**Hand-over after the visit to the gate fabricators**

They make hinged steel gates for yards and houses and want a rim lock with a latch and a deadbolt, together with the box that carries it. They weld the box into the gate and fit the lock afterwards. Their present locks jam or are pushed open. They would take 60,000 a year.

**Fit**
- The frame is 30 mm square tube. They make its bay to suit the box, up to 150 mm high and 150 mm back from the lock's front. Only the key may stand beyond the outer face.
- The key's centre is 50 mm back from the lock's front, as on their gate drawings.
- On the inner side, the lock stands off the frame by 60 mm at most, without a key.
- Gates open inwards. One lock must suit left and right gates, with the key at the same height.
- The gap from lock to post is 3 to 5 mm. They make the keeper on the post to suit our bolts.
- Mass with box: 1.5 kg at most.

**Use**
- Pushing the gate shut latches it, with 50 N at most at the lock.
- From inside, one finger opens the latch without a key, with 20 N at most.
- A key works latch and deadbolt from either side, with 0.5 N·m at most. It must survive 1.2 N·m when something sticks.
- About 40 openings a day for ten years, outdoors in rain and dust. Expect grease once a year at best.
- A worn cylinder must be replaceable without cutting the box out.

**Security**
- At the widest gap, the latch reaches at least 6 mm past the post's edge and the deadbolt 12 mm.
- Either takes 800 N across the gate at that gap. The thrown deadbolt also takes 500 N pushed on its end.
- At least 5,000 different keys.

**Price**
- €14 ex works, with box and three keys.

The designer's answer:

**What the gate does to the lock**

The worst load is 800 N across the gate, 5 mm in front of the lock: 4 N·m about its front face. I rate the bolts at 1,000 N with a 4 mm gap, which is the same moment. The gate opens inwards, so a pull on the latched gate presses the lock on to its box. The 500 N on the deadbolt's end needs a positive catch. A sprung ball that held 500 N would also resist the key: with a 7 mm crank that is 3.5 N·m, and the key is only promised 1.2.

Forty openings a day for ten years make about 292,000 latch strokes, one to open and one to shut each time. Turning the lock over for the other hand means that no part may rely on its weight.

**Two short cylinders with the works between them**

The outside cylinder sits in the thickness of the gate, and the inside one stands on the case. Each is 20 mm long. The case is 29 mm deep, plus a 0.8 mm raised band, so the inner side stands off 49.8 mm. The outside cylinder ends 9 mm inside the box's rim.

One spindle through both plugs would be simpler, but a locked plug would then hold the other. So each plug carries its own cam, and the cams' pins pass with 0.5 mm between their ends. Body, plug and cam are the same on both sides, which helps the price.

The box is 128 x 126 x 29 mm, and its width is centred on the key. Turned over, the lock keeps its key height.

**Five pins for 5,000 keys**

Six pin lengths in four chambers give 1,296 codes; in five they give 7,776. Lengths step by 0.5 mm. The largest jump between neighbouring cuts is 2.5 mm; with 45 degree flanks and a 0.8 mm flat it needs 3.3 mm of the 3.4 mm pitch, so any length may follow any other. The key is 2.2 mm nickel silver, grooved on both sides.

**Twenty millimetres of bolt in two turns**

At a 5 mm gap, 12 mm of hold needs 17 mm of throw. I take 20 mm. Moving that in one turn would need a crank of about 12.5 mm radius with a 4 mm pin, sweeping 14.5 mm. The latch rod's surface is only 14 mm from the key's axis. Two steps of 10 mm need a 7 mm crank, which sweeps 9 mm.

The bolt is two 12 mm round bars riveted to a U-shaped carrier of 2 mm steel. One flat bolt across the same span would have more metal and need shaping; round bars are headed from wire and slide in round holes.

The cam's pin first lifts a sprung tumbler, then pushes a notch of the carrier. The tumbler's teeth drop beside a fixed square post at each of three positions. Its pivot lies slightly above the teeth's contact, so a push on the bars' ends draws the teeth further in. The spring gives an estimated 40 N·mm, against a few from the tumbler's weight, so either way up works.

**A latch that a finger can draw**

A brass latch, a 5 mm steel rod and a brass hook form one straight train, with no linkage between finger and latch. The latch stands out 13 mm and moves 12.5 mm. The spring is 0.8 mm stainless wire, 7.5 mm outside, with 24 active coils: 70,000 x 0.8⁴ / (8 x 6.7³ x 24) = 0.50 N/mm. It is compressed 9.5 mm at rest and 22 mm at full stroke, so it gives 4.7 and 10.9 N.

The bevel is straight and recedes 11 mm over 17 mm of the gate's travel, a slope of 0.65 or 33 degrees. It starts 2 mm in front of the lock, so the keeper meets it even at a 3 mm gap. At that gap the spring gives 9.7 N at the bevel's tip. With friction f at keeper and guide, the push is 9.7 x (0.65 + f) / (1 - 1.3f - f²): 12 N at 0.2, 18 N at 0.3 and 32 N at 0.4. A tip at 45 degrees would wedge at about 0.4, which dry brass on steel reaches.

For the key, a lever on the carrier reaches from the cam to the rod's collar. About 138 degrees of turn draws the latch. The rod slides past the lever when the hook or keeper moves it.

Under 800 N the latch tips over the faceplate's front, 6.5 mm behind the load. That is 5.2 N·m, and the rod resists it from the rear wall: at most 5.2 N·m / 12.3 mm³ = 420 MPa in its full section. So the rod is bolt steel, quenched and tempered. The latch's cross-pin hole runs in the load's direction and leaves only 5 mm³: up to 1,000 MPa, if the pin passes on the whole moment. It must be turned across the load, which leaves 11 mm³.

**A case that is drawn, not folded**

A folded case would need four corners welded and ground on each of 60,000 locks, and its long sides would have to be straight. At €14 I choose a deep-drawn case in 1.5 mm DC01 with generous radii, pierced after drawing.

A 2 mm faceplate, spot welded inside its end, makes the bars' guide 3.5 mm thick. It carries the latch on a step and runs 21 mm down the box's end, where two countersunk M4 screws hold it. These can be reached only with the gate open. Two M3 screws hold the other end, through pillars that take their clamp.

**How the rest is made**

- Box, cover, carrier and tumbler are stamped in progressive dies; the box's ends are folded afterwards. Holes near the carrier's bends are drilled after folding. The tumbler is hardened.
- Cams and lever are sintered and hardened, so their steps must suit one pressing direction.
- Posts, pillars, pivots, bars, rod, pins and chamber caps are cold headed.
- Cylinder bodies and plugs are turned from free-cutting brass. The latch is sawn from drawn brass bar and milled; the hook is hot forged with 3 degrees of draft.
- The boss round the inside cylinder is die-cast zinc, cored to walls of 2 to 2.6 mm and staked to the case by two studs.
- A sawn 40 x 2 mm tube, welded into the box, keeps grips off the outside cylinder.

Bought parts are 14 standard screws with locking patches, four weld nuts and two spring pins. One pin spring serves all ten chambers.

**Building it, and opening it again**

1. Weld faceplate, posts and pillars into the case, coat it and stake the boss on. Weld guard and nuts into the box and coat it.
2. Fill both cylinders. Screw the inside one to the case and fit its cam.
3. Feed latch, rod and spring through the front window, and pin the hook on from outside.
4. Rivet bars and pivots to the carrier, with lever, tumbler and spring. Draw the hook and drop the carrier in. Grease it and the latch.
5. Fit the outside cylinder and its cam to the cover, and screw the cover to the posts.
6. Screw the lock to the welded box.

Reversing steps 6 to 4 reaches either cylinder.

**Check against the brief**

- **Bay and frame:** met. The lock reaches 131.5 mm back from its front and the box is 126 mm high, each of 150 allowed, and 29 mm deep in a 30 mm frame.
- **Key position, both hands:** met, 50 mm back and at one height.
- **Stand-off:** met, 49.8 of 60 mm.
- **Mass:** met, about 1.3 of 1.5 kg.
- **Reach at a 5 mm gap:** met, latch 8 mm (6 needed), deadbolt 15 mm (12 needed). The tumbler's play lets a push on the end take back about 0.5 mm.
- **Finger pull:** met, about 11 N plus slight friction, against 20 N.
- **Shutting push:** not assured without grease. I work out 12 N at a friction of 0.2, 32 N at 0.4 and 50 N at 0.45; the latch wedges at about 0.54. Dry brass on steel can reach 0.5, which means over 100 N and a miss, so the latch needs a flatter bevel or a low-friction face.
- **Key torque:** to be tested. I estimate 0.35 N·m with unloaded bolts, and a key that stays elastic to about 1.5 N·m.
- **Key from either side:** met for latch and deadbolt, as each plug has its own cam.
- **800 N across, 500 N on the end:** not shown. The rod's cross-pin hole must be turned, and the stresses in carrier and tumbler worked out, before the test. At a 10 mm gap the moment doubles to 8 N·m and the carrier may yield, so the gap must be kept.
- **Ten years outdoors:** to be tested. Nothing is sealed; coating, plating and grease do the work. Welding the box in burns its paint, so the fabricators must be asked to recoat it.
- **Different keys:** met, 7,776 against 5,000.
- **Cylinder change:** met, with the gate open.
- **Price:** not costed. The drawn case, headed and sintered parts, and identical cylinders serve it, but all parts, work and three keys must be added up against €14 before release.

One more weak spot: each cam sits on only 3 mm of its plug's tenon, which keeps the case shallow. Its bearing at the key's 1.2 N·m has to be worked out; the stand-off leaves room for a longer tenon.

design.py (build123d, millimetres) builds the pieces and their assembly, and ends with product, the parts list, where each made piece names the folder of its shop programs. Its other words: bodies: what moves as one, the first standing still; joins: how the copies of a body hold; joints: a tree, each at 0 in the pose drawn; stops: copies that meet at the end of a range; followers: pushed along until they touch; springs: their two ends; order: each copy with the way it comes from, and how far; show: about six seconds of the product at work; stands: false if it is held, hung or bolted down; mounted: what a wall, door or bench holds; pushed: stays until it is moved on; yearly: how many are made in a year; spec: the ratings, loads, sizes and flows of such a product. Part 1 of 2:

FILE: design.py
"""Gate rim lock on a weld-on box: hook latch, two-turn deadbolt, a five-pin cylinder on each side."""
from math import acos, cos, degrees, hypot, radians, sqrt, tan

from build123d import *

# Heights (_Z) count from the box's top, x and y from the cylinders' axis. Outlines are corners (x, y, radius).
SHEET, PLATE, BEND_R = 1.5, 2, 1.2
FLOAT, SLIP = 0.2, 0.1  # play between sliding plates; of a spigot in its hole
TAP_DRILL, CLEAR, DRILL_POINT = {2.5: 2.05, 4: 3.3}, {2.5: 2.7, 4: 4.3}, 118  # by metric thread
SUNK_HEAD = 2.24  # an ISO 10642 head, in thread diameters

# Case
CASE_L, CASE_H, CORNER_R, EDGE_R = 100, 29, 9, 5
END_W, BOW_W, BOW_R = 87, 103, 260  # each long side is an arc between two tangents that meet at BOW_W
BAND_W, BAND_H = 32, 0.8
MOUNT_HOLES, MOUNT_D = [(-41, 36), (-41, -36)], 6.2  # wells for the heads of two M3 screws into the box
PILLAR_D, PILLAR_BORE, WELL_Z = 8, 4, 25  # a pillar under each well carries the screw's clamp
WELD_H = 0.3  # a weld ring's height once it is pressed down
END_X, WALL_X, CEILING_Z, INSIDE_Z = CASE_L / 2, CASE_L / 2 - SHEET, CASE_H - SHEET, CASE_H + BAND_H

# Faceplate: it doubles the end wall from inside, guides latch and bars, and runs on down the box
FLANGE_W, FLANGE_H, FLANGE_HOLES, FLANGE_HOLE_D = 70, 21, [(22, -12), (-22, -12)], 6.2  # for M4 countersunk screws
FACEPLATE_X, FACEPLATE_TOP = WALL_X - PLATE, CASE_H - EDGE_R

# Box: its end lies against the faceplate, and its width is centred on the key's axis
BOX_L, BOX_W, BOX_H, SEAM = 128, 126, 29, 0.3
GUARD_D, GUARD_WALL = 40, 2  # a steel tube round the outside cylinder
WELD_NUTS = {3: (7.5, 3, 4.5, 0.55), 4: (9, 3.5, 6, 0.65)}  # DIN 929: flats, height, pilot's diameter and height
BOX_X, BOX_HOLE = FACEPLATE_X - BOX_L / 2, GUARD_D + 2 * SLIP

# Boss
BOSS_H, BOSS_WALL, BOSS_BORE, BOSS_RIM = 20, 2.6, 33.6, 1.5
BOSS_ROWS = [(0, 26.3, 29.3), (10, 24.3, 25.5), (BOSS_H, 19, 19)]  # height, radius on the axes and on the diagonals
STUDS, STUD_D, STUD_HEAD = [(22, 0), (-22, 0)], 3, (5, 0.8)

# Cylinder: heights count from the body's rear face, the pins' y from the plug's axis
CYL_D, CYL_L, CYL_EDGE, PLUG_Y, PLUG_BORE, RECESS_D = 31.5, 20, 0.5, -6.5, 13, 14.4
PLUG_D, PLUG_HEAD_D, PLUG_HEAD_H, PLUG_EDGE, DISH_D, DISH_Y = PLUG_BORE - 0.06, 14, 1.5, 0.3, 6.5, -3.2
CYL_SCREWS, CYL_TAP = [(8, 8), (-8, 8)], 9  # M4
CAM_SCREWS, CAM_TAP = [(4.2, 0), (-4.2, 0)], 6.5  # M2.5
TENON_W, TENON_L, END_PLAY = 8, 3, 0.05  # the end play is a third of the pins' play in their chambers
CHAMBER_D, FIRST_PIN, PIN_PITCH = 2.6, 2.2, 3.4
PIN_D, PIN_TIP, PIN_CROWN, DRIVER_L, CAP_D, CAP_L = 2.45, 0.6, 0.5, 5, 2.7, 2.5
KEY_PIN_L = {size: 5.2 + 0.5 * i for i, size in enumerate("ABCDEF")}  # any size may follow any other: 7776 codes
CODE = "CEBAD"  # this lock's, from the key's tip; each lock is pinned and its key cut to the next code of a shuffled list
CHAMBER_FLOOR, REST_Y, SHEAR_Y, CAP_Y = -1.7, -2.35, 6.45, 19.5  # REST_Y: a key pin's tip without the key
PIN_SPRING = dict(wire=0.22, outer=2.4, active_coils=16, free_length=13)
PIN_Z, PLUG_END = [FIRST_PIN + i * PIN_PITCH for i in range(len(CODE))], -END_PLAY - TENON_L
PIN_SPRING_L = {size: CAP_Y - DRIVER_L - REST_Y - KEY_PIN_L[size] for size in sorted(CODE)} | {"keyed": CAP_Y - DRIVER_L - SHEAR_Y}

# Key, about the plug's axis; it stands in the outside cylinder
KEY_T, KEY_BACK, KEY_TOP, KEY_PLAY, CUT_FLAT, KEY_TIP = 2.2, -6.35, 1.85, 0.1, 0.8, (-3.05, -2.5)
GROOVES, GROOVE_DEPTH, GROOVE_ANGLE, GROOVE_END = {1: (-4.35, 0.05), -1: (-2.15,)}, 0.7, 120, CYL_L + 1  # side: heights
BOW_SIZE, NECK_L, RING_D = 22, 4, 4.5
KEY_END, GROOVE_HALF = CYL_L + NECK_L + BOW_SIZE, GROOVE_DEPTH * tan(radians(GROOVE_ANGLE / 2))
RING_AT = (0, KEY_END - 6)

# Cam, about the plug's axis
HUB_D, CAM_T, CRANK_R, CRANK_D, CRANK_ROOT = 16.5, 2.2, 7, 4, 0.5
CAM_NOSE = [(-7, -4, 0), (0, -13, 4), (7, -4, 0)]
CAM_FLOOR = PLUG_END - SLIP  # the hub seats on the plug's shoulders, so that cut faces alone set the end play
CAM_BACK = CAM_FLOOR - CAM_T
CRANK_END = 0.25 - INSIDE_Z / 2  # the two cams' pins pass each other

# Latch and hook
LATCH_Y, LATCH_Z, LATCH_W, LATCH_H, LATCH_EDGE, LATCH_PLAY = -23, 14, 19, 18, 0.5, 0.35
LATCH_OUT, STROKE, LATCH_LAND, BED_Z = 13, 12.5, 1, LATCH_Z - LATCH_H / 2 - FLOAT  # faceplate and cover carry it at BED_Z
BEVEL_L = 11  # it starts short of the narrowest gap, so that the keeper always meets the slope
KEEPER_GAP = 4  # to the keeper on the gate post, which is left out
LATCH_X, SOCKET, PIN_AT, CROSS_PIN_D, LATCH_PIN_L = 43, 7.5, 3.5, 2, 16  # the latch's rear; the rod's sockets
ROD_D, COLLAR_X, COLLAR_D, COLLAR_T, COLLAR_R = 5, 13, 12, 2, 0.5
LATCH_SPRING = dict(wire=0.8, outer=7.5, active_coils=24, free_length=71)
HOOK_W, HOOK_DRAFT = 10, 3  # a forging's draft
HOOK = [(0, -4.5, 0.8), (0, 4.5, 0.8), (-5, 4.5, 0.8), (-5.8, 3.5, 0.8), (-13.5, 3.5, 3.5), (-13.5, 13, 12), (-10.5, 21.5, 0.8), (-21.5, 21.5, 1.5), (-15, -4.5, 4)]
LATCH_L, ROD_X, ROD_L = END_X + LATCH_OUT - LATCH_X, -END_X - SOCKET, END_X + LATCH_X + 2 * SOCKET
BEVEL = [(LATCH_L, LATCH_H / 2 - LATCH_LAND), (LATCH_L - BEVEL_L, -LATCH_H / 2)]
SOCKET_D, SOCKET_DEPTH, ROD_HOLE = ROD_D + SLIP, SOCKET + 0.3, ROD_D + 2 * FLOAT
ROD_PINS, LATCH_SPRING_L = (SOCKET - PIN_AT, ROD_L - SOCKET + PIN_AT), COLLAR_X + WALL_X

# Square posts, the first of which guides the deadbolt and is the tumbler's stump
POSTS, POST_W, POST_R, POST_HEAD_D, POST_RING, POST_TAP = [(0, 22.5), (0, -34)], 6.5, 0.5, 9, 1.5, 8
GUIDE_Y = POSTS[0][1]

STEP, STEPS, NOTCH_W, NOTCH_Y, NOTCH_R, TOOTH_R = 10, 2, 6, 3, 2.5, 1.9
BOLT_Z, CARRIER_H, WEB_X, TAIL_X, EAR_X, CARRIER_Y = LATCH_Z, 16, 25.5, -30, 9.5, (-5.5, 33.5)
BARS_Y, BAR_D, BAR_PLAY, BAR_SPIGOT, BAR_HEAD = (7.5, 23.5), 12, 0.3, 5, (7.5, 1.5)
SLOT_W, LEAD_IN = POST_W + 0.3, 4  # the slot runs on by LEAD_IN, so that the bars can enter their holes
OVERRUN = 0.6  # at each stop, so that a cam a little off its place can't jam
LEVER_AT, TUMBLER_AT = (16, 1), (15, 25.5)  # the tumbler's pivot lies above its teeth, so that an end load draws them in
PIVOT_D, JOURNAL_D, PIVOT_SPIGOT, PIVOT_HEAD = 8, 5.5, 4, (6, 0.8)
LEG_IN, JOURNAL_HOLE = CARRIER_H / 2 - PLATE, JOURNAL_D + FLOAT
SEAT_Z, SHOULDER_Z = (BOLT_Z + side * (CARRIER_H / 2 + 0.25) for side in (-1, 1))  # the carrier slides between them
SLOT_ENDS = (-STEPS * STEP - OVERRUN - POST_W / 2, LEAD_IN + SLOT_W / 2)
STATIONS = [-(i + 0.5) * STEP for i in reversed(range(STEPS))]  # the carrier's notches and the tumbler's teeth
# The cam's pin lets go after exactly one step, 65 degrees past the top: there it slides a bolt that is off its station back, and doesn't wedge.
RACK_Y = PLUG_Y + sqrt((CRANK_R + CRANK_D / 2 + TOOTH_R) ** 2 - ((STEP + NOTCH_W) / 2 + TOOTH_R) ** 2) - TOOTH_R

# Latch lever about its pivot: heel, hub, tail and toe fill the carrier; below ARM_Y the arm is thin, and lies on the cover's side of the rod
LEVER_R, LEVER_H = WEB_X - PLATE - BAR_HEAD[1] - LEVER_AT[0], 2 * (LEG_IN - FLOAT)
LEVER_STOP, ARM_Y = 33, -16.5
TAIL = Vector(LEVER_R, 10).rotate(Axis.Z, LEVER_STOP)  # it meets a bar's rivet, so that the arm can't pass the collar
LEVER = [(LEVER_R, -11, 2), (LEVER_R, LEVER_R * tan(radians(LEVER_STOP / 2)), LEVER_R), (TAIL.X, TAIL.Y, 2), (-6, 1, 2),
         (-14.5, -5, 1), (-13, -7.5, 1), (-6.5, -3.7, 1), (0.3, -9, 7), (-1, -28, 1.8), (3, -28, 1.8), (3, -14, 2)]
LUG = (2.5, -9.5, CARRIER_Y[0] - LEVER_AT[1])  # at rest a lug on the heel lies square on the carrier's edge, and holds the toe in the cam's way

# Tumbler and its spring about their pivot; it is nearly down when the cam lets go of the bolt
BELLY_X, BELLY_Y, BELLY_H, BELLY_R = (-42.5, -17), -28, 9.5, 3
GATE_DEPTH, GATE_SQUARE, GATE_PLAY, GATE_FLARE, GATE_R, WINDOW_Y = 2.7, 1.3, 0.25, 0.3, 0.5, -13.5  # the flared mouths centre the bolt
TUMBLER = [(BELLY_X[1], -18.5, 3), (5.5, -8.5, 4.5), (5.5, 6, 5), (BELLY_X[0], 6, 3)]
WIRE, COIL_R, COILS, COIL_PITCH, PRELOAD = 1, 4.8, 4, 1.1, 40
SPRING_LEGS = (248, 218)  # headings from the web to the coil, and from the coil to the belly; the first leg reaches well along the web, and can't slip past it
BELLY_BEND, WINDING = BELLY_Y + PLATE + BELLY_R, 360 * COILS + SPRING_LEGS[0] - SPRING_LEGS[1]
TUMBLER_Z, COIL_H = BOLT_Z - LEG_IN + FLOAT, COIL_PITCH * WINDING / 360
SPRING_Z = TUMBLER_Z + PLATE + BELLY_R + COIL_H  # the coil's top; its lower leg lies just above the belly's bend

# Back cover: two tabs stop carrier and latch, and a pressed shelf carries the latch once its flat has left the faceplate
COVER_GAP, SEAT_D, SEAT_H, RELIEF = 0.3, 10, SEAT_Z - SHEET, 2
SHELF_AT, SHELF, SHELF_H = (39, LATCH_Y), (5, 12, 2), BED_Z - SHEET  # its top: length, width, corner radius
STOP_ROOTS = [(TAIL_X - OVERRUN + BEND_R, 16), (LATCH_X - STROKE + BEND_R, LATCH_Y)]
STOP_W, STOP_TOP, STOP_WINDOW = 18, 7.5, 9.5

# Holes in the sheet pieces: diameter, places
CYLINDER_HOLES = [(HUB_D + 0.5, [(0, PLUG_Y)]), (CLEAR[4], CYL_SCREWS)]
FACE_HOLES = [*CYLINDER_HOLES, (STUD_D + 2 * FLOAT, STUDS), (MOUNT_D, MOUNT_HOLES)]
BAR_HOLE, BAR_HOLES = BAR_D + 2 * BAR_PLAY, [(y, BOLT_Z) for y in BARS_Y]
COVER_HOLES = [*CYLINDER_HOLES, (PILLAR_BORE, MOUNT_HOLES)]
NUT_HOLE = {thread: nut[2] + SLIP for thread, nut in WELD_NUTS.items()}
PIVOTS, PIVOT_HOLES = [LEVER_AT, TUMBLER_AT], {1: PIVOT_D + SLIP, -1: PIVOT_SPIGOT + SLIP}  # in the upper and the lower leg
LATCH_WINDOW = [(LATCH_Y + i * (LATCH_W / 2 + LATCH_PLAY), LATCH_Z + j * (LATCH_H / 2 + LATCH_PLAY), 0.8) for i, j in ((-1, -1), (1, -1), (1, 1), (-1, 1))]

LIFT = KEY_END  # the key's bow is the lowest point
UP, DOWN, ONWARD = (Align.CENTER, Align.CENTER, Align.MIN), (Align.CENTER, Align.CENTER, Align.MAX), (Align.MIN, Align.CENTER, Align.MIN)
FLIP, ALONG_X, ALONG_Y = (0, 180, 0), (0, 90, 0), (-90, 0, 0)
X, Y, Z, BACK, FRONT, BELOW = (1, 0, 0), (0, 1, 0), (0, 0, 1), (-1, 0, 0), (0, -1, 0), (0, 0, -1)


def plate(corners, plane=Plane.XY):
    with BuildSketch(plane) as face:
        with BuildLine():
            FilletPolyline([c[:2] for c in corners], radius=[c[2] for c in corners], close=True)
        make_face()
    return face.sketch


def turned(profile):
    """A round body through (radius, z)."""
    with BuildPart() as body:
        with BuildSketch(Plane.XZ):
            Polygon(*profile, align=None)
        revolve(axis=Axis.Z)
    return body.part


def drilled(d, depth):
    """The room that a twist drill leaves below z = 0."""
    return turned([(0, 0), (d / 2, 0), (d / 2, -depth), (0, -depth - d / 2 / tan(radians(DRILL_POINT / 2)))])


def tap_drill_depth(thread, depth):
    return depth + 0.6 * thread


def tapped(thread, depth):
    return drilled(thread, depth) + drilled(TAP_DRILL[thread], tap_drill_depth(thread, depth))


def tab(width, height, t, radius):
    """A flange that bends up from x = 0 on its +x side."""
    with BuildPart() as flange:
        with BuildSketch(Plane.XZ):
            with Locations((0, height)):
                RectangleRounded(2 * (radius + t), 2 * height, radius + t - 1e-3)
                RectangleRounded(2 * radius, 2 * (height - t), radius - 1e-3, mode=Mode.SUBTRACT)
            Rectangle(radius + t, height, align=Align.MIN, mode=Mode.INTERSECT)
        extrude(amount=width / 2, both=True)
    return flange.part


def pellet(d, length, edge=0.25):
    """The profile of a pin with both ends chamfered."""
    return [(0, 0), (d / 2 - edge, 0), (d / 2, edge), (d / 2, length - edge), (d / 2 - edge, length), (0, length)]


def rivet_end(d, head, t, riveted):
    """The profile of a spigot through a sheet t below z = 0, with its head or the tail that makes it."""
    head_d, head_h = head
    if riveted:
        return [(0, -t - head_h), (head_d / 2, -t - head_h), (head_d / 2, -t), (d / 2, -t), (d / 2, 0)]
    tail = -t - head_h * (head_d / d) ** 2
    return [(0, tail), (d / 2, tail), (d / 2, 0)]


def weld_ring(outer, inner, z, welded):
    """The profile of a projection that is welded on at height z: pressed flat, or the sharp ridge that makes it."""
    crest = [(outer, z), (inner, z)] if welded else [(outer, z - WELD_H), ((outer + inner) / 2, z + WELD_H)]
    return [*crest, (inner, z - WELD_H)]


def coil(spring, length):  # a coil spring, drawn as the tube that it fills
    with BuildPart() as tube:
        Cylinder(spring["outer"] / 2, length, align=UP)
        Hole(spring["outer"] / 2 - spring["wire"])
    return tube.part


def across(y, z):
    """A place in a pin chamber, with its own z toward the cap."""
    return Location((0, y, z), ALONG_Y)


def make_box():
    bend = BEND_R + SHEET
    with BuildPart() as box:
        Box(BOX_L, BOX_W, BOX_H, align=DOWN)
        fillet(box.edges().group_by(Axis.Z)[-1], bend)
        with BuildPart(mode=Mode.SUBTRACT) as room:
            with Locations((0, 0, -SHEET)):
                Box(BOX_L - 2 * SHEET, BOX_W - 2 * SHEET, BOX_H, align=DOWN)
            fillet(room.edges().group_by(Axis.Z)[-1], BEND_R)
        with GridLocations(BOX_L, BOX_W, 2, 2):  # corner reliefs
            Box(2 * bend, 2 * bend, 2 * bend, mode=Mode.SUBTRACT)
        with GridLocations(BOX_L - 2 * SHEET - SEAM, BOX_W - SHEET, 2, 2):
            Box(SEAM, SHEET, BOX_H, align=DOWN, mode=Mode.SUBTRACT)
        with Locations((-BOX_X, -PLUG_Y)):
            Hole(BOX_HOLE / 2)
            with Locations(*MOUNT_HOLES):
                Hole(NUT_HOLE[3] / 2)
            with Locations(*[Location((FACEPLATE_X, y, z), ALONG_X) for y, z in FLANGE_HOLES]):
                Hole(NUT_HOLE[4] / 2, SHEET)
    return box.part


def make_guard():  # it keeps grips off the outside cylinder, and covers its caps
    with BuildPart() as guard:
        Cylinder(GUARD_D / 2, CYL_L, align=DOWN)
        Hole(GUARD_D / 2 - GUARD_WALL)
    return guard.part


def case_outline(inset, short=0):
    """The case in plan, inset all round and so much shorter at the latch's end."""
    slope = (BOW_W - END_W) / CASE_L
    x, bow = END_X - inset, BOW_W / 2 - inset * hypot(1, slope)
    side = [(u, slope * abs(u) - bow, r - inset) for u, r in ((-x, CORNER_R), (0, BOW_R), (x - short, CORNER_R - short))]
    return side + [(u, -v, r) for u, v, r in reversed(side)]


def case_form(inset, depth):
    """The drawn shape with its raised band, inset from the outside, down to depth below the rim."""
    top, half = CASE_H - inset, BAND_W / 2 - inset * tan(radians(45 / 2))
    with BuildPart() as form:
        extrude(plate(case_outline(inset), Plane.XY.offset(-depth)), top + depth, dir=Z)
        fillet(form.edges().group_by(Axis.Z)[-1], EDGE_R - inset)
        with BuildPart():
            with BuildSketch(Plane.YZ):
                Polygon((-half, -depth), (half, -depth), (half, top), (half - BAND_H, top + BAND_H), (BAND_H - half, top + BAND_H), (-half, top), align=None)
            extrude(amount=END_X, both=True)
            with BuildSketch(Plane.XZ):
                RectangleRounded(CASE_L - 2 * inset, 2 * (top + BAND_H), EDGE_R - inset)
            extrude(amount=BAND_W, both=True, mode=Mode.INTERSECT)
    return form.part


def make_case():
    with BuildPart() as case:
        add(case_form(0, -SLIP))  # the rim is trimmed short, so that the pillars take the screws' clamp
        add(case_form(SHEET, 1), mode=Mode.SUBTRACT)
        for d, places in FACE_HOLES:
            with Locations(*places):
                Hole(d / 2)
        with BuildSketch(Plane.YZ.offset(WALL_X)):
            add(plate(LATCH_WINDOW))
            with Locations(*BAR_HOLES):
                Circle(BAR_HOLE / 2)
        with BuildSketch(Plane.YZ.offset(-END_X)):
            with Locations((LATCH_Y, LATCH_Z)):
                Circle(ROD_HOLE / 2)
        extrude(amount=SHEET, dir=X, mode=Mode.SUBTRACT)
    return case.part


def faceplate_outline():
    """In y and z, with a step that the latch slides on, clear of the case's window."""
    half, (y, _, r) = FLANGE_W / 2, LATCH_WINDOW[1]
    return [(-half, -FLANGE_H, 4), (half, -FLANGE_H, 4), (half, FACEPLATE_TOP, 2), (y, FACEPLATE_TOP, 2), (y, BED_Z, r), (-half, BED_Z, 1)]


def make_faceplate():
    with BuildPart() as faceplate:
        with BuildSketch(Plane.YZ):
            add(plate(faceplate_outline()))
            with Locations(*BAR_HOLES):
                Circle(BAR_HOLE / 2, mode=Mode.SUBTRACT)
        extrude(amount=PLATE)
        with Locations(*[Location((PLATE, y, z), ALONG_X) for y, z in FLANGE_HOLES]):
            CounterSinkHole(FLANGE_HOLE_D / 2, SUNK_HEAD * 4 / 2, counter_sink_angle=90)
    return faceplate.part


def boss_form(wall):
    """A loft from the squarish foot to the round top."""
    with BuildPart() as form:
        for z, on_axis, on_diagonal in BOSS_ROWS:
            mean, wave = (on_axis + on_diagonal) / 2 - wall, (on_diagonal - on_axis) / 2
            with BuildSketch(Plane.XY.offset(z)):
                with BuildLine():
                    Spline([Vector(mean - wave * cos(radians(4 * a)), 0).rotate(Axis.Z, a) for a in range(0, 360, 15)], periodic=True)
                make_face()
        loft()
    return form.part


def boss_outside():
    with BuildPart() as outside:
        add(boss_form(0))
        fillet(outside.edges().group_by(Axis.Z)[-1], BOSS_RIM)
    return outside.part


def boss_room():  # the hollow, the bore and the step over the band
    with BuildPart() as room:
        add(boss_form(BOSS_WALL))
        Cone(BOSS_BORE / 2 + 1, BOSS_BORE / 2, BOSS_H, align=UP)
        with Locations(*STUDS):  # columns under the studs
            Cone(STUD_D - 0.5, STUD_D + 0.2, BOSS_H, align=UP, mode=Mode.SUBTRACT)
        with BuildSketch(Plane.YZ):
            Trapezoid(BAND_W + FLOAT, BAND_H, 45, align=(Align.CENTER, Align.MIN))
        extrude(amount=BOSS_ROWS[0][2], both=True)
    return room.part


def boss_studs(staked):
    return [Pos(x, y, BAND_H) * turned([*rivet_end(STUD_D, STUD_HEAD, SHEET, staked), (0, 0)]) for x, y in STUDS]


def make_boss(staked=True):
    with BuildPart() as boss:
        add(boss_outside())
        add(boss_room(), mode=Mode.SUBTRACT)
        add(boss_studs(staked))
    return boss.part


def post_profile(welded):
    r, tip, length = POST_HEAD_D / 2, POST_W / 2 - POST_R / 2, CEILING_Z - SEAT_Z
    return [(0, 0), (tip, 0), (r, r - tip), *weld_ring(r, r - POST_RING, length, welded), (0, length - WELD_H)]


def post_form(welded):
    with BuildPart() as form:
        add(turned(post_profile(welded)))
        with BuildSketch():
            Circle(POST_HEAD_D)
            RectangleRounded(POST_W, POST_W, POST_R, mode=Mode.SUBTRACT)
        extrude(amount=SHOULDER_Z - SEAT_Z, mode=Mode.SUBTRACT)
    return form.part


def make_post(welded=True):
    with BuildPart() as post:
        add(post_form(welded))
        add(tapped(4, POST_TAP), rotation=FLIP, mode=Mode.SUBTRACT)
    return post.part

def pillar_profile(welded):
    length, floor = CEILING_Z - SHEET, WELL_Z - SHEET
    return [*pellet(PILLAR_D, length)[:3], *weld_ring(PILLAR_D / 2, MOUNT_D / 2, length, welded), (MOUNT_D / 2, floor), (0, floor)]

def make_pillar(welded=True):
    with BuildPart() as pillar:
        add(turned(pillar_profile(welded)))
        Hole(PILLAR_BORE / 2)
    return pillar.part


def cover_outline():
    return case_outline(SHEET + COVER_GAP, PLATE)


def make_cover():
    with BuildPart() as cover:
        extrude(plate(cover_outline()), SHEET, dir=Z)
        with Locations(*[Location(root, 180) for root in STOP_ROOTS]):
            Box(STOP_WINDOW, STOP_W + 2 * RELIEF, SHEET, align=ONWARD, mode=Mode.SUBTRACT)
            add(tab(STOP_W, STOP_TOP, SHEET, BEND_R))
        for z, mode in ((SHEET, Mode.ADD), (0, Mode.SUBTRACT)):  # pressed screw seats and shelf
            with Locations(*[(x, y, z) for x, y in POSTS]):
                Cone(SEAT_D / 2 + SEAT_H, SEAT_D / 2, SEAT_H, align=UP, mode=mode)
            with BuildSketch(Location((*SHELF_AT, z))):
                RectangleRounded(SHELF[0] + 2 * SHELF_H, SHELF[1] + 2 * SHELF_H, SHELF[2] + SHELF_H)
            extrude(amount=SHELF_H, taper=45, mode=mode)
        for d, places in (*COVER_HOLES, (CLEAR[4], POSTS)):
            with Locations(*places):
                Hole(d / 2)
    return cover.part


def make_cylinder_body():
    with BuildPart() as body:
        Cylinder(CYL_D / 2, CYL_L, align=UP)
        chamfer(body.edges().filter_by(GeomType.CIRCLE), CYL_EDGE)
        with Locations((0, PLUG_Y, CYL_L)):
            CounterBoreHole(PLUG_BORE / 2, RECESS_D / 2, PLUG_HEAD_H)
        with Locations(*[across(PLUG_Y, z) for z in PIN_Z]):
            Cylinder(CHAMBER_D / 2, CYL_D, align=UP, mode=Mode.SUBTRACT)
        with Locations(*CYL_SCREWS):
            add(tapped(4, CYL_TAP), rotation=FLIP, mode=Mode.SUBTRACT)
    return body.part


def keyway():
    """The key's grooved section with its play, open through the plug's side."""
    half, points = KEY_T / 2 + KEY_PLAY, []
    for side, heights in GROOVES.items():
        wards = [(side * (half - GROOVE_DEPTH * (k == 0)), y + k * GROOVE_HALF) for y in heights for k in (-1, 0, 1)]
        points += [(side * half, -RECESS_D / 2), *wards, (side * half, KEY_TOP + KEY_PLAY)][::side]
    return points


def make_plug():
    r, head, neck = PLUG_D / 2, PLUG_HEAD_D / 2, CYL_L - PLUG_HEAD_H
    with BuildPart() as plug:
        add(turned([(0, PLUG_END), (r, PLUG_END), (r, neck), (head, neck), (head, CYL_L), (0, CYL_L)]))
        ends = plug.edges().filter_by(GeomType.CIRCLE).group_by(Axis.Z)
        chamfer(ends[0] + ends[-1], PLUG_EDGE)
        with Locations((0, DISH_Y, CYL_L)):
            add(drilled(DISH_D, PLUG_EDGE), mode=Mode.SUBTRACT)
        with BuildSketch():
            Polygon(*keyway(), align=None)
        extrude(amount=CYL_L, both=True, mode=Mode.SUBTRACT)
        with Locations((0, 0, PLUG_END)):  # flats and screw holes for the cam
            with GridLocations(0, TENON_W + PLUG_D, 1, 2):
                Box(PLUG_D, PLUG_D, TENON_L, align=UP, mode=Mode.SUBTRACT)
            with Locations(*CAM_SCREWS):
                add(tapped(2.5, CAM_TAP), rotation=FLIP, mode=Mode.SUBTRACT)
        with Locations(*[across(r, z) for z in PIN_Z]):
            add(drilled(CHAMBER_D, r - CHAMBER_FLOOR), mode=Mode.SUBTRACT)
    return plug.part


def key_pin_profile(size):
    r, length = PIN_D / 2, KEY_PIN_L[size]
    return [(0, 0), (PIN_TIP / 2, 0), (r, r - PIN_TIP / 2), (r, length - PIN_CROWN), (r - PIN_CROWN, length), (0, length)]


def make_key_pin(size):
    return turned(key_pin_profile(size))


def make_driver():
    return turned(pellet(PIN_D, DRIVER_L))


def make_cap():  # its knurl is drawn plain
    return turned(pellet(CAP_D, CAP_L))


def make_pin_spring(size):
    return coil(PIN_SPRING, PIN_SPRING_L[size])


def key_blank():
    """In y and z: pointed tip, a plain blade that takes any code, shoulder and bow."""
    (tip_y, tip_z), bow, z = KEY_TIP, BOW_SIZE / 2, CYL_L + NECK_L
    return [(KEY_BACK, tip_z + tip_y - KEY_BACK, 0), (tip_y, tip_z, 0), (KEY_TOP, tip_z + KEY_TOP - tip_y, 0), (KEY_TOP, CYL_L, 0), (-KEY_BACK, CYL_L, 1),
            (-KEY_BACK, z, 1), (bow, z + NECK_L, 8), (bow, KEY_END, 10), (-bow, KEY_END, 10), (-bow, z + NECK_L, 8), (KEY_BACK, z, 1)]


def key_groove():
    """A vee below x = 0, with the cutter's run-out at z = 0."""
    with BuildPart() as groove:
        with BuildSketch():
            Polygon((0, 0), (0, GROOVE_HALF), (-GROOVE_DEPTH, 0), align=None)
        revolve(axis=Axis.X, revolution_arc=180)
        extrude(groove.faces().filter_by(Plane.XY), KEY_END, dir=BELOW)
    return groove.part


def make_key():
    with BuildPart() as key:
        with BuildSketch(Plane.YZ):
            add(plate(key_blank()))
            for size, z in zip(CODE, PIN_Z):  # cuts with 45 degree flanks
                floor = SHEAR_Y - KEY_PIN_L[size]
                flanks = [(floor + rise, z + side * (CUT_FLAT / 2 + rise), 0) for side in (-1, 1) for rise in (0, KEY_TOP - floor)[::side]]
                add(plate(flanks), mode=Mode.SUBTRACT)
            with Locations(RING_AT):
                Circle(RING_D / 2, mode=Mode.SUBTRACT)
        extrude(amount=KEY_T / 2, both=True)
        with Locations(*[Location((side * KEY_T / 2, y, GROOVE_END), 90 - 90 * side) for side, heights in GROOVES.items() for y in heights]):
            add(key_groove(), mode=Mode.SUBTRACT)
    return key.part


def tenon_socket():
    with BuildSketch() as socket:
        Rectangle(HUB_D, TENON_W + 2 * SLIP)
        Rectangle(KEY_T + 2 * FLOAT, HUB_D, align=(Align.CENTER, Align.MAX))  # room for the key's tip
        Circle(PLUG_D / 2 + SLIP, mode=Mode.INTERSECT)
    return socket.sketch


def make_cam():
    with BuildPart() as cam:
        extrude(plate(CAM_NOSE, Plane.XY.offset(CAM_BACK)), CAM_T, dir=Z)
        with Locations((0, 0, CAM_BACK)):
            Cylinder(HUB_D / 2, -END_PLAY - CAM_BACK, align=UP)
            with Locations((0, -CRANK_R)):
                Cylinder(CRANK_D / 2, CAM_BACK - CRANK_END, align=DOWN)
        fillet(cam.edges().filter_by(GeomType.CIRCLE).group_by(Axis.Z)[1].sort_by(SortBy.RADIUS)[0], CRANK_ROOT)
        extrude(Plane.XY.offset(CAM_FLOOR) * tenon_socket(), -CAM_FLOOR, dir=Z, mode=Mode.SUBTRACT)
        with Locations(*[Location((x, y, CAM_BACK), FLIP) for x, y in CAM_SCREWS]):
            CounterSinkHole(CLEAR[2.5] / 2, SUNK_HEAD * 2.5 / 2, CAM_T, counter_sink_angle=90)
    return cam.part


def make_latch():
    with BuildPart() as latch:
        with BuildSketch(Plane.YZ):  # its rounded edges keep clear of the window's corners
            RectangleRounded(LATCH_W, LATCH_H, LATCH_EDGE)
        extrude(amount=LATCH_L)
        with BuildSketch(Plane.XZ):
            Polygon(*BEVEL, (LATCH_L, -LATCH_H / 2), align=None)
        extrude(amount=LATCH_W, both=True, mode=Mode.SUBTRACT)
        add(drilled(SOCKET_D, SOCKET_DEPTH), rotation=(0, -90, 0), mode=Mode.SUBTRACT)
        with Locations((PIN_AT, 0)):
            Hole(CROSS_PIN_D / 2)
    return latch.part


def hook_forging():
    with BuildPart() as forging:
        extrude(plate(HOOK, Plane.XZ), HOOK_W / 2, both=True, taper=HOOK_DRAFT)
    return forging.part


def make_hook():
    with BuildPart() as hook:
        add(hook_forging())
        add(drilled(SOCKET_D, SOCKET_DEPTH), rotation=ALONG_X, mode=Mode.SUBTRACT)
        with Locations(Location((-PIN_AT, 0, 0), ALONG_Y)):
            Hole(CROSS_PIN_D / 2)
    return hook.part


def rod_profile():
    ends, z = pellet(ROD_D, ROD_L), COLLAR_X - ROD_X
    return [*ends[:3], (ROD_D / 2, z), (COLLAR_D / 2, z), (COLLAR_D / 2, z + COLLAR_T), (ROD_D / 2, z + COLLAR_T), *ends[3:]]


def make_rod():  # its collar takes the spring on one side and the lever on the other
    with BuildPart() as rod:
        add(turned(rod_profile()))
        fillet(rod.edges().filter_by(GeomType.CIRCLE).filter_by(lambda e: e.radius < ROD_D).sort_by(Axis.Z)[2:4], COLLAR_R)
        with Locations(*[Location((0, 0, z), turn) for z, turn in zip(ROD_PINS, (ALONG_Y, ALONG_X))]):
            Hole(CROSS_PIN_D / 2)
    return rod.part


def make_latch_spring():
    return coil(LATCH_SPRING, LATCH_SPRING_L)


def carrier_leg():
    """One leg's outline from the web's far end: tail, notched edge, room for the cam as it rocks the lever, and the lever's ear."""
    flank = [(NOTCH_Y, NOTCH_R), (RACK_Y, TOOTH_R)]
    notches = [(x + side * NOTCH_W / 2, y, r) for x in (*STATIONS, STEP / 2) for side in (-1, 1) for y, r in flank[::side]]
    return [(TAIL_X, CARRIER_Y[1], 2), (TAIL_X, RACK_Y, TOOTH_R), *notches[:-2], (EAR_X, NOTCH_Y, NOTCH_R), (EAR_X, CARRIER_Y[0], 5)]


def carrier_slot():
    return [(SLOT_ENDS[i], GUIDE_Y + j * SLOT_W / 2, POST_R + SLIP) for i, j in ((0, -1), (1, -1), (1, 1), (0, 1))]


def make_carrier():  # a U, with one notched leg for each cam
    with BuildPart() as carrier:
        with BuildSketch():
            add(plate([*carrier_leg(), *[(WEB_X, y, 0) for y in CARRIER_Y]]))
            add(plate(carrier_slot()), mode=Mode.SUBTRACT)
        extrude(amount=CARRIER_H / 2, both=True)
        with BuildSketch(Plane.XZ):
            with Locations((WEB_X - END_X, 0)):
                RectangleRounded(CASE_L, CARRIER_H, 2 * PLATE)
                RectangleRounded(CASE_L - 2 * PLATE, 2 * LEG_IN, PLATE, mode=Mode.SUBTRACT)
        extrude(amount=END_X, both=True, mode=Mode.INTERSECT)
        for side, d in PIVOT_HOLES.items():
            with Locations(*[(x, y, side * CARRIER_H / 2) for x, y in PIVOTS]):
                Cylinder(d / 2, 2 * PLATE, mode=Mode.SUBTRACT)
        with Locations(*[Location((WEB_X, y, 0), ALONG_X) for y in BARS_Y]):
            Hole((BAR_SPIGOT + SLIP) / 2, PLATE)
    return carrier.part


def bar_profile(riveted):
    return [*rivet_end(BAR_SPIGOT, BAR_HEAD, PLATE, riveted), (BAR_D / 2, 0), *pellet(BAR_D, END_X - WEB_X, 0.5)[3:]]


def make_bar(riveted=True):
    return turned(bar_profile(riveted))


def pivot_profile(riveted):
    journal, length = PLATE + 2 * FLOAT, CARRIER_H - PLATE
    return [*rivet_end(PIVOT_SPIGOT, PIVOT_HEAD, PLATE, riveted), (JOURNAL_D / 2, 0), (JOURNAL_D / 2, journal), (PIVOT_D / 2, journal), (PIVOT_D / 2, length), (0, length)]


def make_pivot(riveted=True):
    return turned(pivot_profile(riveted))


def lever_zone(x, low, high):
    """The lever's face from x on, between two values of y."""
    with BuildSketch() as face:
        add(plate(LEVER))
        with Locations((x, low)):
            Rectangle(CASE_L, high - low, align=Align.MIN, mode=Mode.INTERSECT)
    return face.sketch


def lever_body():
    return lever_zone(-END_X, ARM_Y, END_X)


def make_lever():
    with BuildPart() as lever:
        extrude(plate(LEVER), PLATE, dir=Z)
        extrude(lever_body(), LEVER_H, dir=Z)
        extrude(lever_zone(*LUG), PLATE, dir=BELOW)
        Hole((PIVOT_D + FLOAT) / 2)
    return lever.part


def tumbler_window():
    """The room round the guide post, with a tooth between each two gates."""
    post, half, floor = -TUMBLER_AT[0], (STEP - POST_W) / 2 - GATE_PLAY, GUIDE_Y + POST_W / 2 - TUMBLER_AT[1]
    flank = [(half, floor, GATE_R), (half, floor - GATE_SQUARE, 0), (half - GATE_FLARE, floor - GATE_DEPTH, GATE_R)]
    teeth = [(post + x + side * w, y, r) for x in STATIONS for side in (-1, 1) for w, y, r in flank[::-side]]
    rear, front = post + SLOT_ENDS[0] - GATE_R, post + SLOT_ENDS[1] + GATE_R
    return [(front, floor, 1), (front, floor - 9, 2), (post - 1, WINDOW_Y, 5), (rear, WINDOW_Y, 2), (rear, floor, 1), *teeth]


def make_tumbler():  # either cam lifts it by its belly flange
    with BuildPart() as tumbler:
        with BuildSketch():
            add(plate([*[(x, BELLY_BEND, 0) for x in BELLY_X], *TUMBLER]))
            add(plate(tumbler_window()), mode=Mode.SUBTRACT)
            Circle(JOURNAL_HOLE / 2, mode=Mode.SUBTRACT)
        extrude(amount=PLATE)
        with Locations(Location((sum(BELLY_X) / 2, BELLY_BEND), -90)):
            add(tab(BELLY_X[1] - BELLY_X[0], BELLY_H, PLATE, BELLY_R))
    return tumbler.part


def spring_points():
    """The tumbler spring's tip on the web, the coil's two ends, and the tip on the belly."""
    first, last = (Vector(1, 0).rotate(Axis.Z, a) for a in SPRING_LEGS)
    start = first.rotate(Axis.Z, 90) * COIL_R
    end = last.rotate(Axis.Z, 90) * COIL_R - Vector(0, 0, COIL_H)
    on_web = WEB_X - PLATE - TUMBLER_AT[0] - WIRE / 2 * abs(first.Y)
    on_belly = BELLY_Y + PLATE + WIRE / 2 * abs(last.X)
    return start + first * ((on_web - start.X) / first.X), start, end, end + last * ((on_belly - end.Y) / last.Y)


def make_tumbler_spring():  # its coils are drawn as a ring
    tip1, start, end, tip2 = spring_points()
    with BuildPart() as spring:
        with BuildSketch(Plane.XZ):
            with Locations((COIL_R, end.Z / 2)):
                SlotCenterToCenter(COIL_H, COIL_PITCH, rotation=90)
        revolve(axis=Axis.Z)
        for root, tip in ((start, tip1), (end, tip2)):
            with Locations(Plane(root, z_dir=tip - root)):
                Cylinder(WIRE / 2, (tip - root).length, align=UP)
    return spring.part


def make_screw(d, length, head_d, head_h):
    with BuildPart() as screw:
        Cylinder(head_d / 2, head_h, align=UP)
        fillet(screw.edges().sort_by(Axis.Z)[-1], head_h / 2)
        Cylinder(d / 2, length, align=DOWN)
    return screw.part


def make_sunk_screw(d, length):
    head = SUNK_HEAD * d / 2
    return turned([(0, 0), (head, 0), (d / 2, d / 2 - head), (d / 2, -length), (0, -length)])


def make_mount_screw():
    with BuildPart() as screw:
        Cylinder(5.5 / 2, 3, align=UP)
        chamfer(screw.edges().sort_by(Axis.Z)[-1], 0.3)
        with BuildSketch(Plane.XY.offset(3)):
            RegularPolygon(2.5 / 2, 6, major_radius=False)
        extrude(amount=-1.6, mode=Mode.SUBTRACT)
        Cylinder(3 / 2, 30, align=DOWN)
    return screw.part


def make_weld_nut(thread):
    flats, height, pilot_d, pilot_h = WELD_NUTS[thread]
    with BuildPart() as nut:
        with BuildSketch():
            RegularPolygon(flats / 2, 6, major_radius=False)
        extrude(amount=pilot_h - height)
        Cylinder(pilot_d / 2, pilot_h, align=UP)
        Hole(thread / 2)
    return nut.part


def make_cross_pin(length):  # a slotted spring pin, 0.3 larger when free; drawn solid at its fitted size
    with BuildPart() as pin:
        Cylinder(CROSS_PIN_D / 2, length)
    return pin.part


def point(x, y, z):
    return x, y, z + LIFT


def at(x, y, z, turn=(0, 0, 0)):
    return Location(point(x, y, z), turn)


CYLINDERS = [at(0, 0, INSIDE_Z), at(0, 0, 0, FLIP)]  # inside, outside
PLUGS, N = [place * Pos(0, PLUG_Y) for place in CYLINDERS], len(CODE)
# Each pin stack: its plug's place, its height, the size of its key pin, and where that pin's tip lies
STACKS = [(plug, z, size, SHEAR_Y - KEY_PIN_L[size] if keyed else REST_Y) for keyed, plug in enumerate(PLUGS) for z, size in zip(PIN_Z, CODE)]


def in_stacks(piece, sizes, above=None, stacks=STACKS):
    """Copies in the stacks of those sizes: as the key pin, or so far above it."""
    return [plug * across(tip if above is None else tip + KEY_PIN_L[size] + above, z) * piece for plug, z, size, tip in stacks if size in sizes]


if __name__ == "__main__":
    post, body, plug, cam, cap, bar, pivot = make_post(), make_cylinder_body(), make_plug(), make_cam(), make_cap(), make_bar(), make_pivot()
    cam_screw, m4_screw, flange_screw = make_sunk_screw(2.5, 8), make_screw(4, 8, 8, 3.1), make_sunk_screw(4, 8)
    assembly = Compound(children=[
        at(BOX_X, PLUG_Y, 0) * make_box(),  # Box-1
        at(0, 0, 0) * make_guard(),  # Guard-1
        at(0, 0, 0) * make_case(),  # Case-1
        at(FACEPLATE_X, 0, 0) * make_faceplate(),  # Faceplate-1

        at(0, 0, CASE_H) * make_boss(),  # Boss-1
        *[at(x, y, SEAT_Z) * post for x, y in POSTS],  # Post

        *[at(x, y, SHEET) * make_pillar() for x, y in MOUNT_HOLES],  # Pillar
        at(0, 0, 0) * make_cover(),  # Cover-1
        *[place * body for place in CYLINDERS],  # Cylinder body
        *[place * plug for place in PLUGS],  # Plug
        *[place * cam for place in PLUGS],  # Cam
        *in_stacks(make_key_pin("A"), "A"),  # Key pin A
        *in_stacks(make_key_pin("B"), "B"),  # Key pin B
        *in_stacks(make_key_pin("C"), "C"),  # Key pin C
        *in_stacks(make_key_pin("D"), "D"),  # Key pin D
        *in_stacks(make_key_pin("E"), "E"),  # Key pin E
        *in_stacks(make_driver(), CODE, 0),  # Driver
        *in_stacks(make_pin_spring("A"), "A", DRIVER_L, STACKS[:N]),  # Pin spring A
        *in_stacks(make_pin_spring("B"), "B", DRIVER_L, STACKS[:N]),  # Pin spring B
        *in_stacks(make_pin_spring("C"), "C", DRIVER_L, STACKS[:N]),  # Pin spring C
        *in_stacks(make_pin_spring("D"), "D", DRIVER_L, STACKS[:N]),  # Pin spring D
        *in_stacks(make_pin_spring("E"), "E", DRIVER_L, STACKS[:N]),  # Pin spring E
        *in_stacks(make_pin_spring("keyed"), CODE, DRIVER_L, STACKS[N:]),  # Pin spring keyed
        *[place * across(CAP_Y, z) * cap for place in PLUGS for z in PIN_Z],  # Cap
        PLUGS[1] * make_key(),  # Key-1
        at(LATCH_X, LATCH_Y, LATCH_Z) * make_latch(),  # Latch-1
        at(ROD_X, LATCH_Y, LATCH_Z, ALONG_X) * make_rod(),  # Rod-1
        at(-WALL_X, LATCH_Y, LATCH_Z, ALONG_X) * make_latch_spring(),  # Latch spring-1
        at(-END_X, LATCH_Y, LATCH_Z) * make_hook(),  # Hook-1
        at(-END_X - PIN_AT, LATCH_Y, LATCH_Z, ALONG_Y) * make_cross_pin(HOOK_W),  # Hook pin-1
        at(LATCH_X + PIN_AT, LATCH_Y, LATCH_Z) * make_cross_pin(LATCH_PIN_L),  # Latch pin-1
        at(0, 0, BOLT_Z) * make_carrier(),  # Carrier-1
        *[at(WEB_X, y, BOLT_Z, ALONG_X) * bar for y in BARS_Y],  # Bar
        *[at(x, y, BOLT_Z - LEG_IN) * pivot for x, y in PIVOTS],  # Pivot
        at(*LEVER_AT, TUMBLER_Z) * make_lever(),  # Lever-1
        at(*TUMBLER_AT, TUMBLER_Z) * make_tumbler(),  # Tumbler-1
        at(*TUMBLER_AT, SPRING_Z) * make_tumbler_spring(),  # Tumbler spring-1
        *[place * Location((x, y, -SHEET), FLIP) * m4_screw for place in CYLINDERS for x, y in CYL_SCREWS],  # Cylinder screw
        *[place * Location((x, y, CAM_BACK), FLIP) * cam_screw for place in PLUGS for x, y in CAM_SCREWS],  # Cam screw
        *[at(x, y, SEAT_H, FLIP) * m4_screw for x, y in POSTS],  # Cover screw
        *[at(WALL_X, y, z, ALONG_X) * flange_screw for y, z in FLANGE_HOLES],  # Flange screw
        *[at(FACEPLATE_X - SHEET, y, z, ALONG_X) * make_weld_nut(4) for y, z in FLANGE_HOLES],  # Flange nut
        *[at(x, y, WELL_Z) * make_mount_screw() for x, y in MOUNT_HOLES],  # Mount screw
        *[at(x, y, -SHEET) * make_weld_nut(3) for x, y in MOUNT_HOLES],  # Mount nut
    ])


def made(material, finish, *names, **more):
    return {name: {"folder": name.lower().replace(" ", "_"), "material": material, "finish": finish, **more} for name in names}


def weld_nut(thread, pitch):
    _, height, _, pilot_h = WELD_NUTS[thread]
    return {"bought": f"DIN929 M{thread} weld nut", "material": "steel", "finish": BLACK,
            "threads": [{"male": False, "d": thread, "pitch": pitch, "from": [0, 0, pilot_h], "to": [0, 0, pilot_h - height]}]}


def put(copies, way=None, travel=None, **more):
    return {"put": copies if isinstance(copies, list) else [copies], **({"from": way, "travel": travel} if way else {}), **more}


def joint(name, kind, on, place, axis, limits, **more):
    return {"name": name, "type": kind, "on": on, "moves": name, "at": place, "axis": axis, "range": limits, **more}


def copy_names(kinds):
    """Numbers each copy among those of its kind."""
    return [f"{kind}-{kinds[:i + 1].count(kind)}" for i, kind in enumerate(kinds)]


def cylinder_steps(i, face):
    return [put(f"Cylinder body-{i + 1}"), put(f"Plug-{i + 1}", face, 25), *i * [put("Key-1", face, 25)],
            *[put(copies[i * N:i * N + N], Y, 26) for copies in (KEY_PINS, DRIVERS, PIN_SPRINGS, CAPS)]]


BLACK, SIDES, CAMS = "#222427 paint", ("inside plug", "outside plug"), ["Cam-2", "Cam-1"]
KEY_PINS = copy_names([f"Key pin {size}" for size in 2 * CODE])
PIN_SPRINGS = copy_names([f"Pin spring {size}" for size in [*CODE, *N * ["keyed"]]])
LATCH_TRAIN = ["Latch-1", "Rod-1", "Hook-1", "Hook pin-1", "Latch pin-1"]
DRIVERS, CAPS = copy_names(2 * N * ["Driver"]), copy_names(2 * N * ["Cap"])
# Key angles: latch drawn, deadbolt thrown, and the cam's pin against the carrier's tail
UNLATCHED, LOCKED = -138.4, 360 * STEPS
KEY_STOP = LOCKED + 180 - degrees(acos((RACK_Y - PLUG_Y - CRANK_D / 2) / CRANK_R))

product = {
    "name": "Gate rim lock with weld-on box",
    "yearly": 60000,
    "pieces": {
        **made("steel DC01", BLACK, "Case"),
        **made("structural steel S355", BLACK, "Box", "Cover", "Faceplate"),
        **made("mild steel S235", BLACK, "Guard"),
        **made("zinc", BLACK, "Boss", set=True),
        **made("cold-heading steel C10C", "zinc steel", "Post", set=True),
        **made("cold-heading steel C10C", BLACK, "Pillar", set=True),
        **made("brass C360", "brass", "Cylinder body", "Plug", "Latch"),
        **made("brass CW617N", "brass", "Hook"),
        **made("nickel silver", "nickel silver", "Key"),
        **made("brass C260", "brass", *[f"Key pin {size}" for size in sorted(CODE)], "Driver", "Cap"),
        # All ten pin springs are one part, listed once for each fitted length
        **made("stainless spring steel 301", "stainless steel", *[f"Pin spring {size}" for size in PIN_SPRING_L], "Latch spring", "Tumbler spring"),
        **made("sintered steel", "zinc steel", "Cam", "Lever"),
        **made("structural steel S355", "zinc steel", "Carrier"),
        **made("steel C45", "zinc steel", "Tumbler"),
        **made("bolt steel 23MnB4", "zinc steel", "Rod"),
        **made("cold-heading steel C10C", "zinc steel", "Pivot", set=True),
        **made("cold-heading steel C10C", "chrome", "Bar", set=True),
        "Hook pin": {"bought": f"ISO8752 spring pin {CROSS_PIN_D}x{HOOK_W}", "material": "spring steel", "finish": "zinc steel"},
        "Latch pin": {"bought": f"ISO8752 spring pin {CROSS_PIN_D}x{LATCH_PIN_L}", "material": "spring steel", "finish": "zinc steel"},
        # Every screw is bought with a locking patch on its thread, which the names leave out
        "Cylinder screw": {"bought": "ISO7045 M4x8"},
        "Cover screw": {"bought": "ISO7045 M4x8"},
        "Cam screw": {"bought": "ISO10642 M2.5x8", "finish": "zinc steel"},
        "Flange screw": {"bought": "ISO10642 M4x8", "finish": "zinc steel"},
        "Mount screw": {"bought": "ISO4762 M3x30", "finish": "blackened steel"},  # black zinc flake
        "Flange nut": weld_nut(4, 0.7),
        "Mount nut": weld_nut(3, 0.5),
    },
    "bodies": {
        "frame": ["Case-1"],
        "latch": LATCH_TRAIN,
        "deadbolt": ["Carrier-1", "Bar-1", "Bar-2", "Pivot-1", "Pivot-2"],
        "lever": ["Lever-1"],
        "tumbler": ["Tumbler-1"],
        "key": ["Key-1"],
        **{side: [f"Plug-{i}", f"Cam-{i}", f"Cam screw-{2 * i - 1}", f"Cam screw-{2 * i}"] for i, side in enumerate(SIDES, 1)},
        **{copy: [copy] for copy in KEY_PINS + DRIVERS},
    },
    "joins": [
        # Projection welds, on the posts' and pillars' rings and the nuts' pips; one jig on the case's holes places posts, pillars and faceplate
        *[[f"{piece}-{i}", on, "weld"] for piece, on in (("Post", "Case-1"), ("Pillar", "Case-1"), ("Flange nut", "Box-1"), ("Mount nut", "Box-1")) for i in (1, 2)],
        ["Faceplate-1", "Case-1", "weld"],  # spot welds between latch and bars, and under the bars
        ["Guard-1", "Box-1", "weld"],  # three fillets inside the box
        ["Boss-1", "Case-1", "stake"],
        *[[copy, "Carrier-1", "stake"] for copy in ("Bar-1", "Bar-2", "Pivot-1", "Pivot-2")],
        *[[f"{piece} pin-1", copy, "press"] for piece in ("Hook", "Latch") for copy in (f"{piece}-1", "Rod-1")],
        *[[cap, f"Cylinder body-{k // N + 1}", "press"] for k, cap in enumerate(CAPS)],
    ],
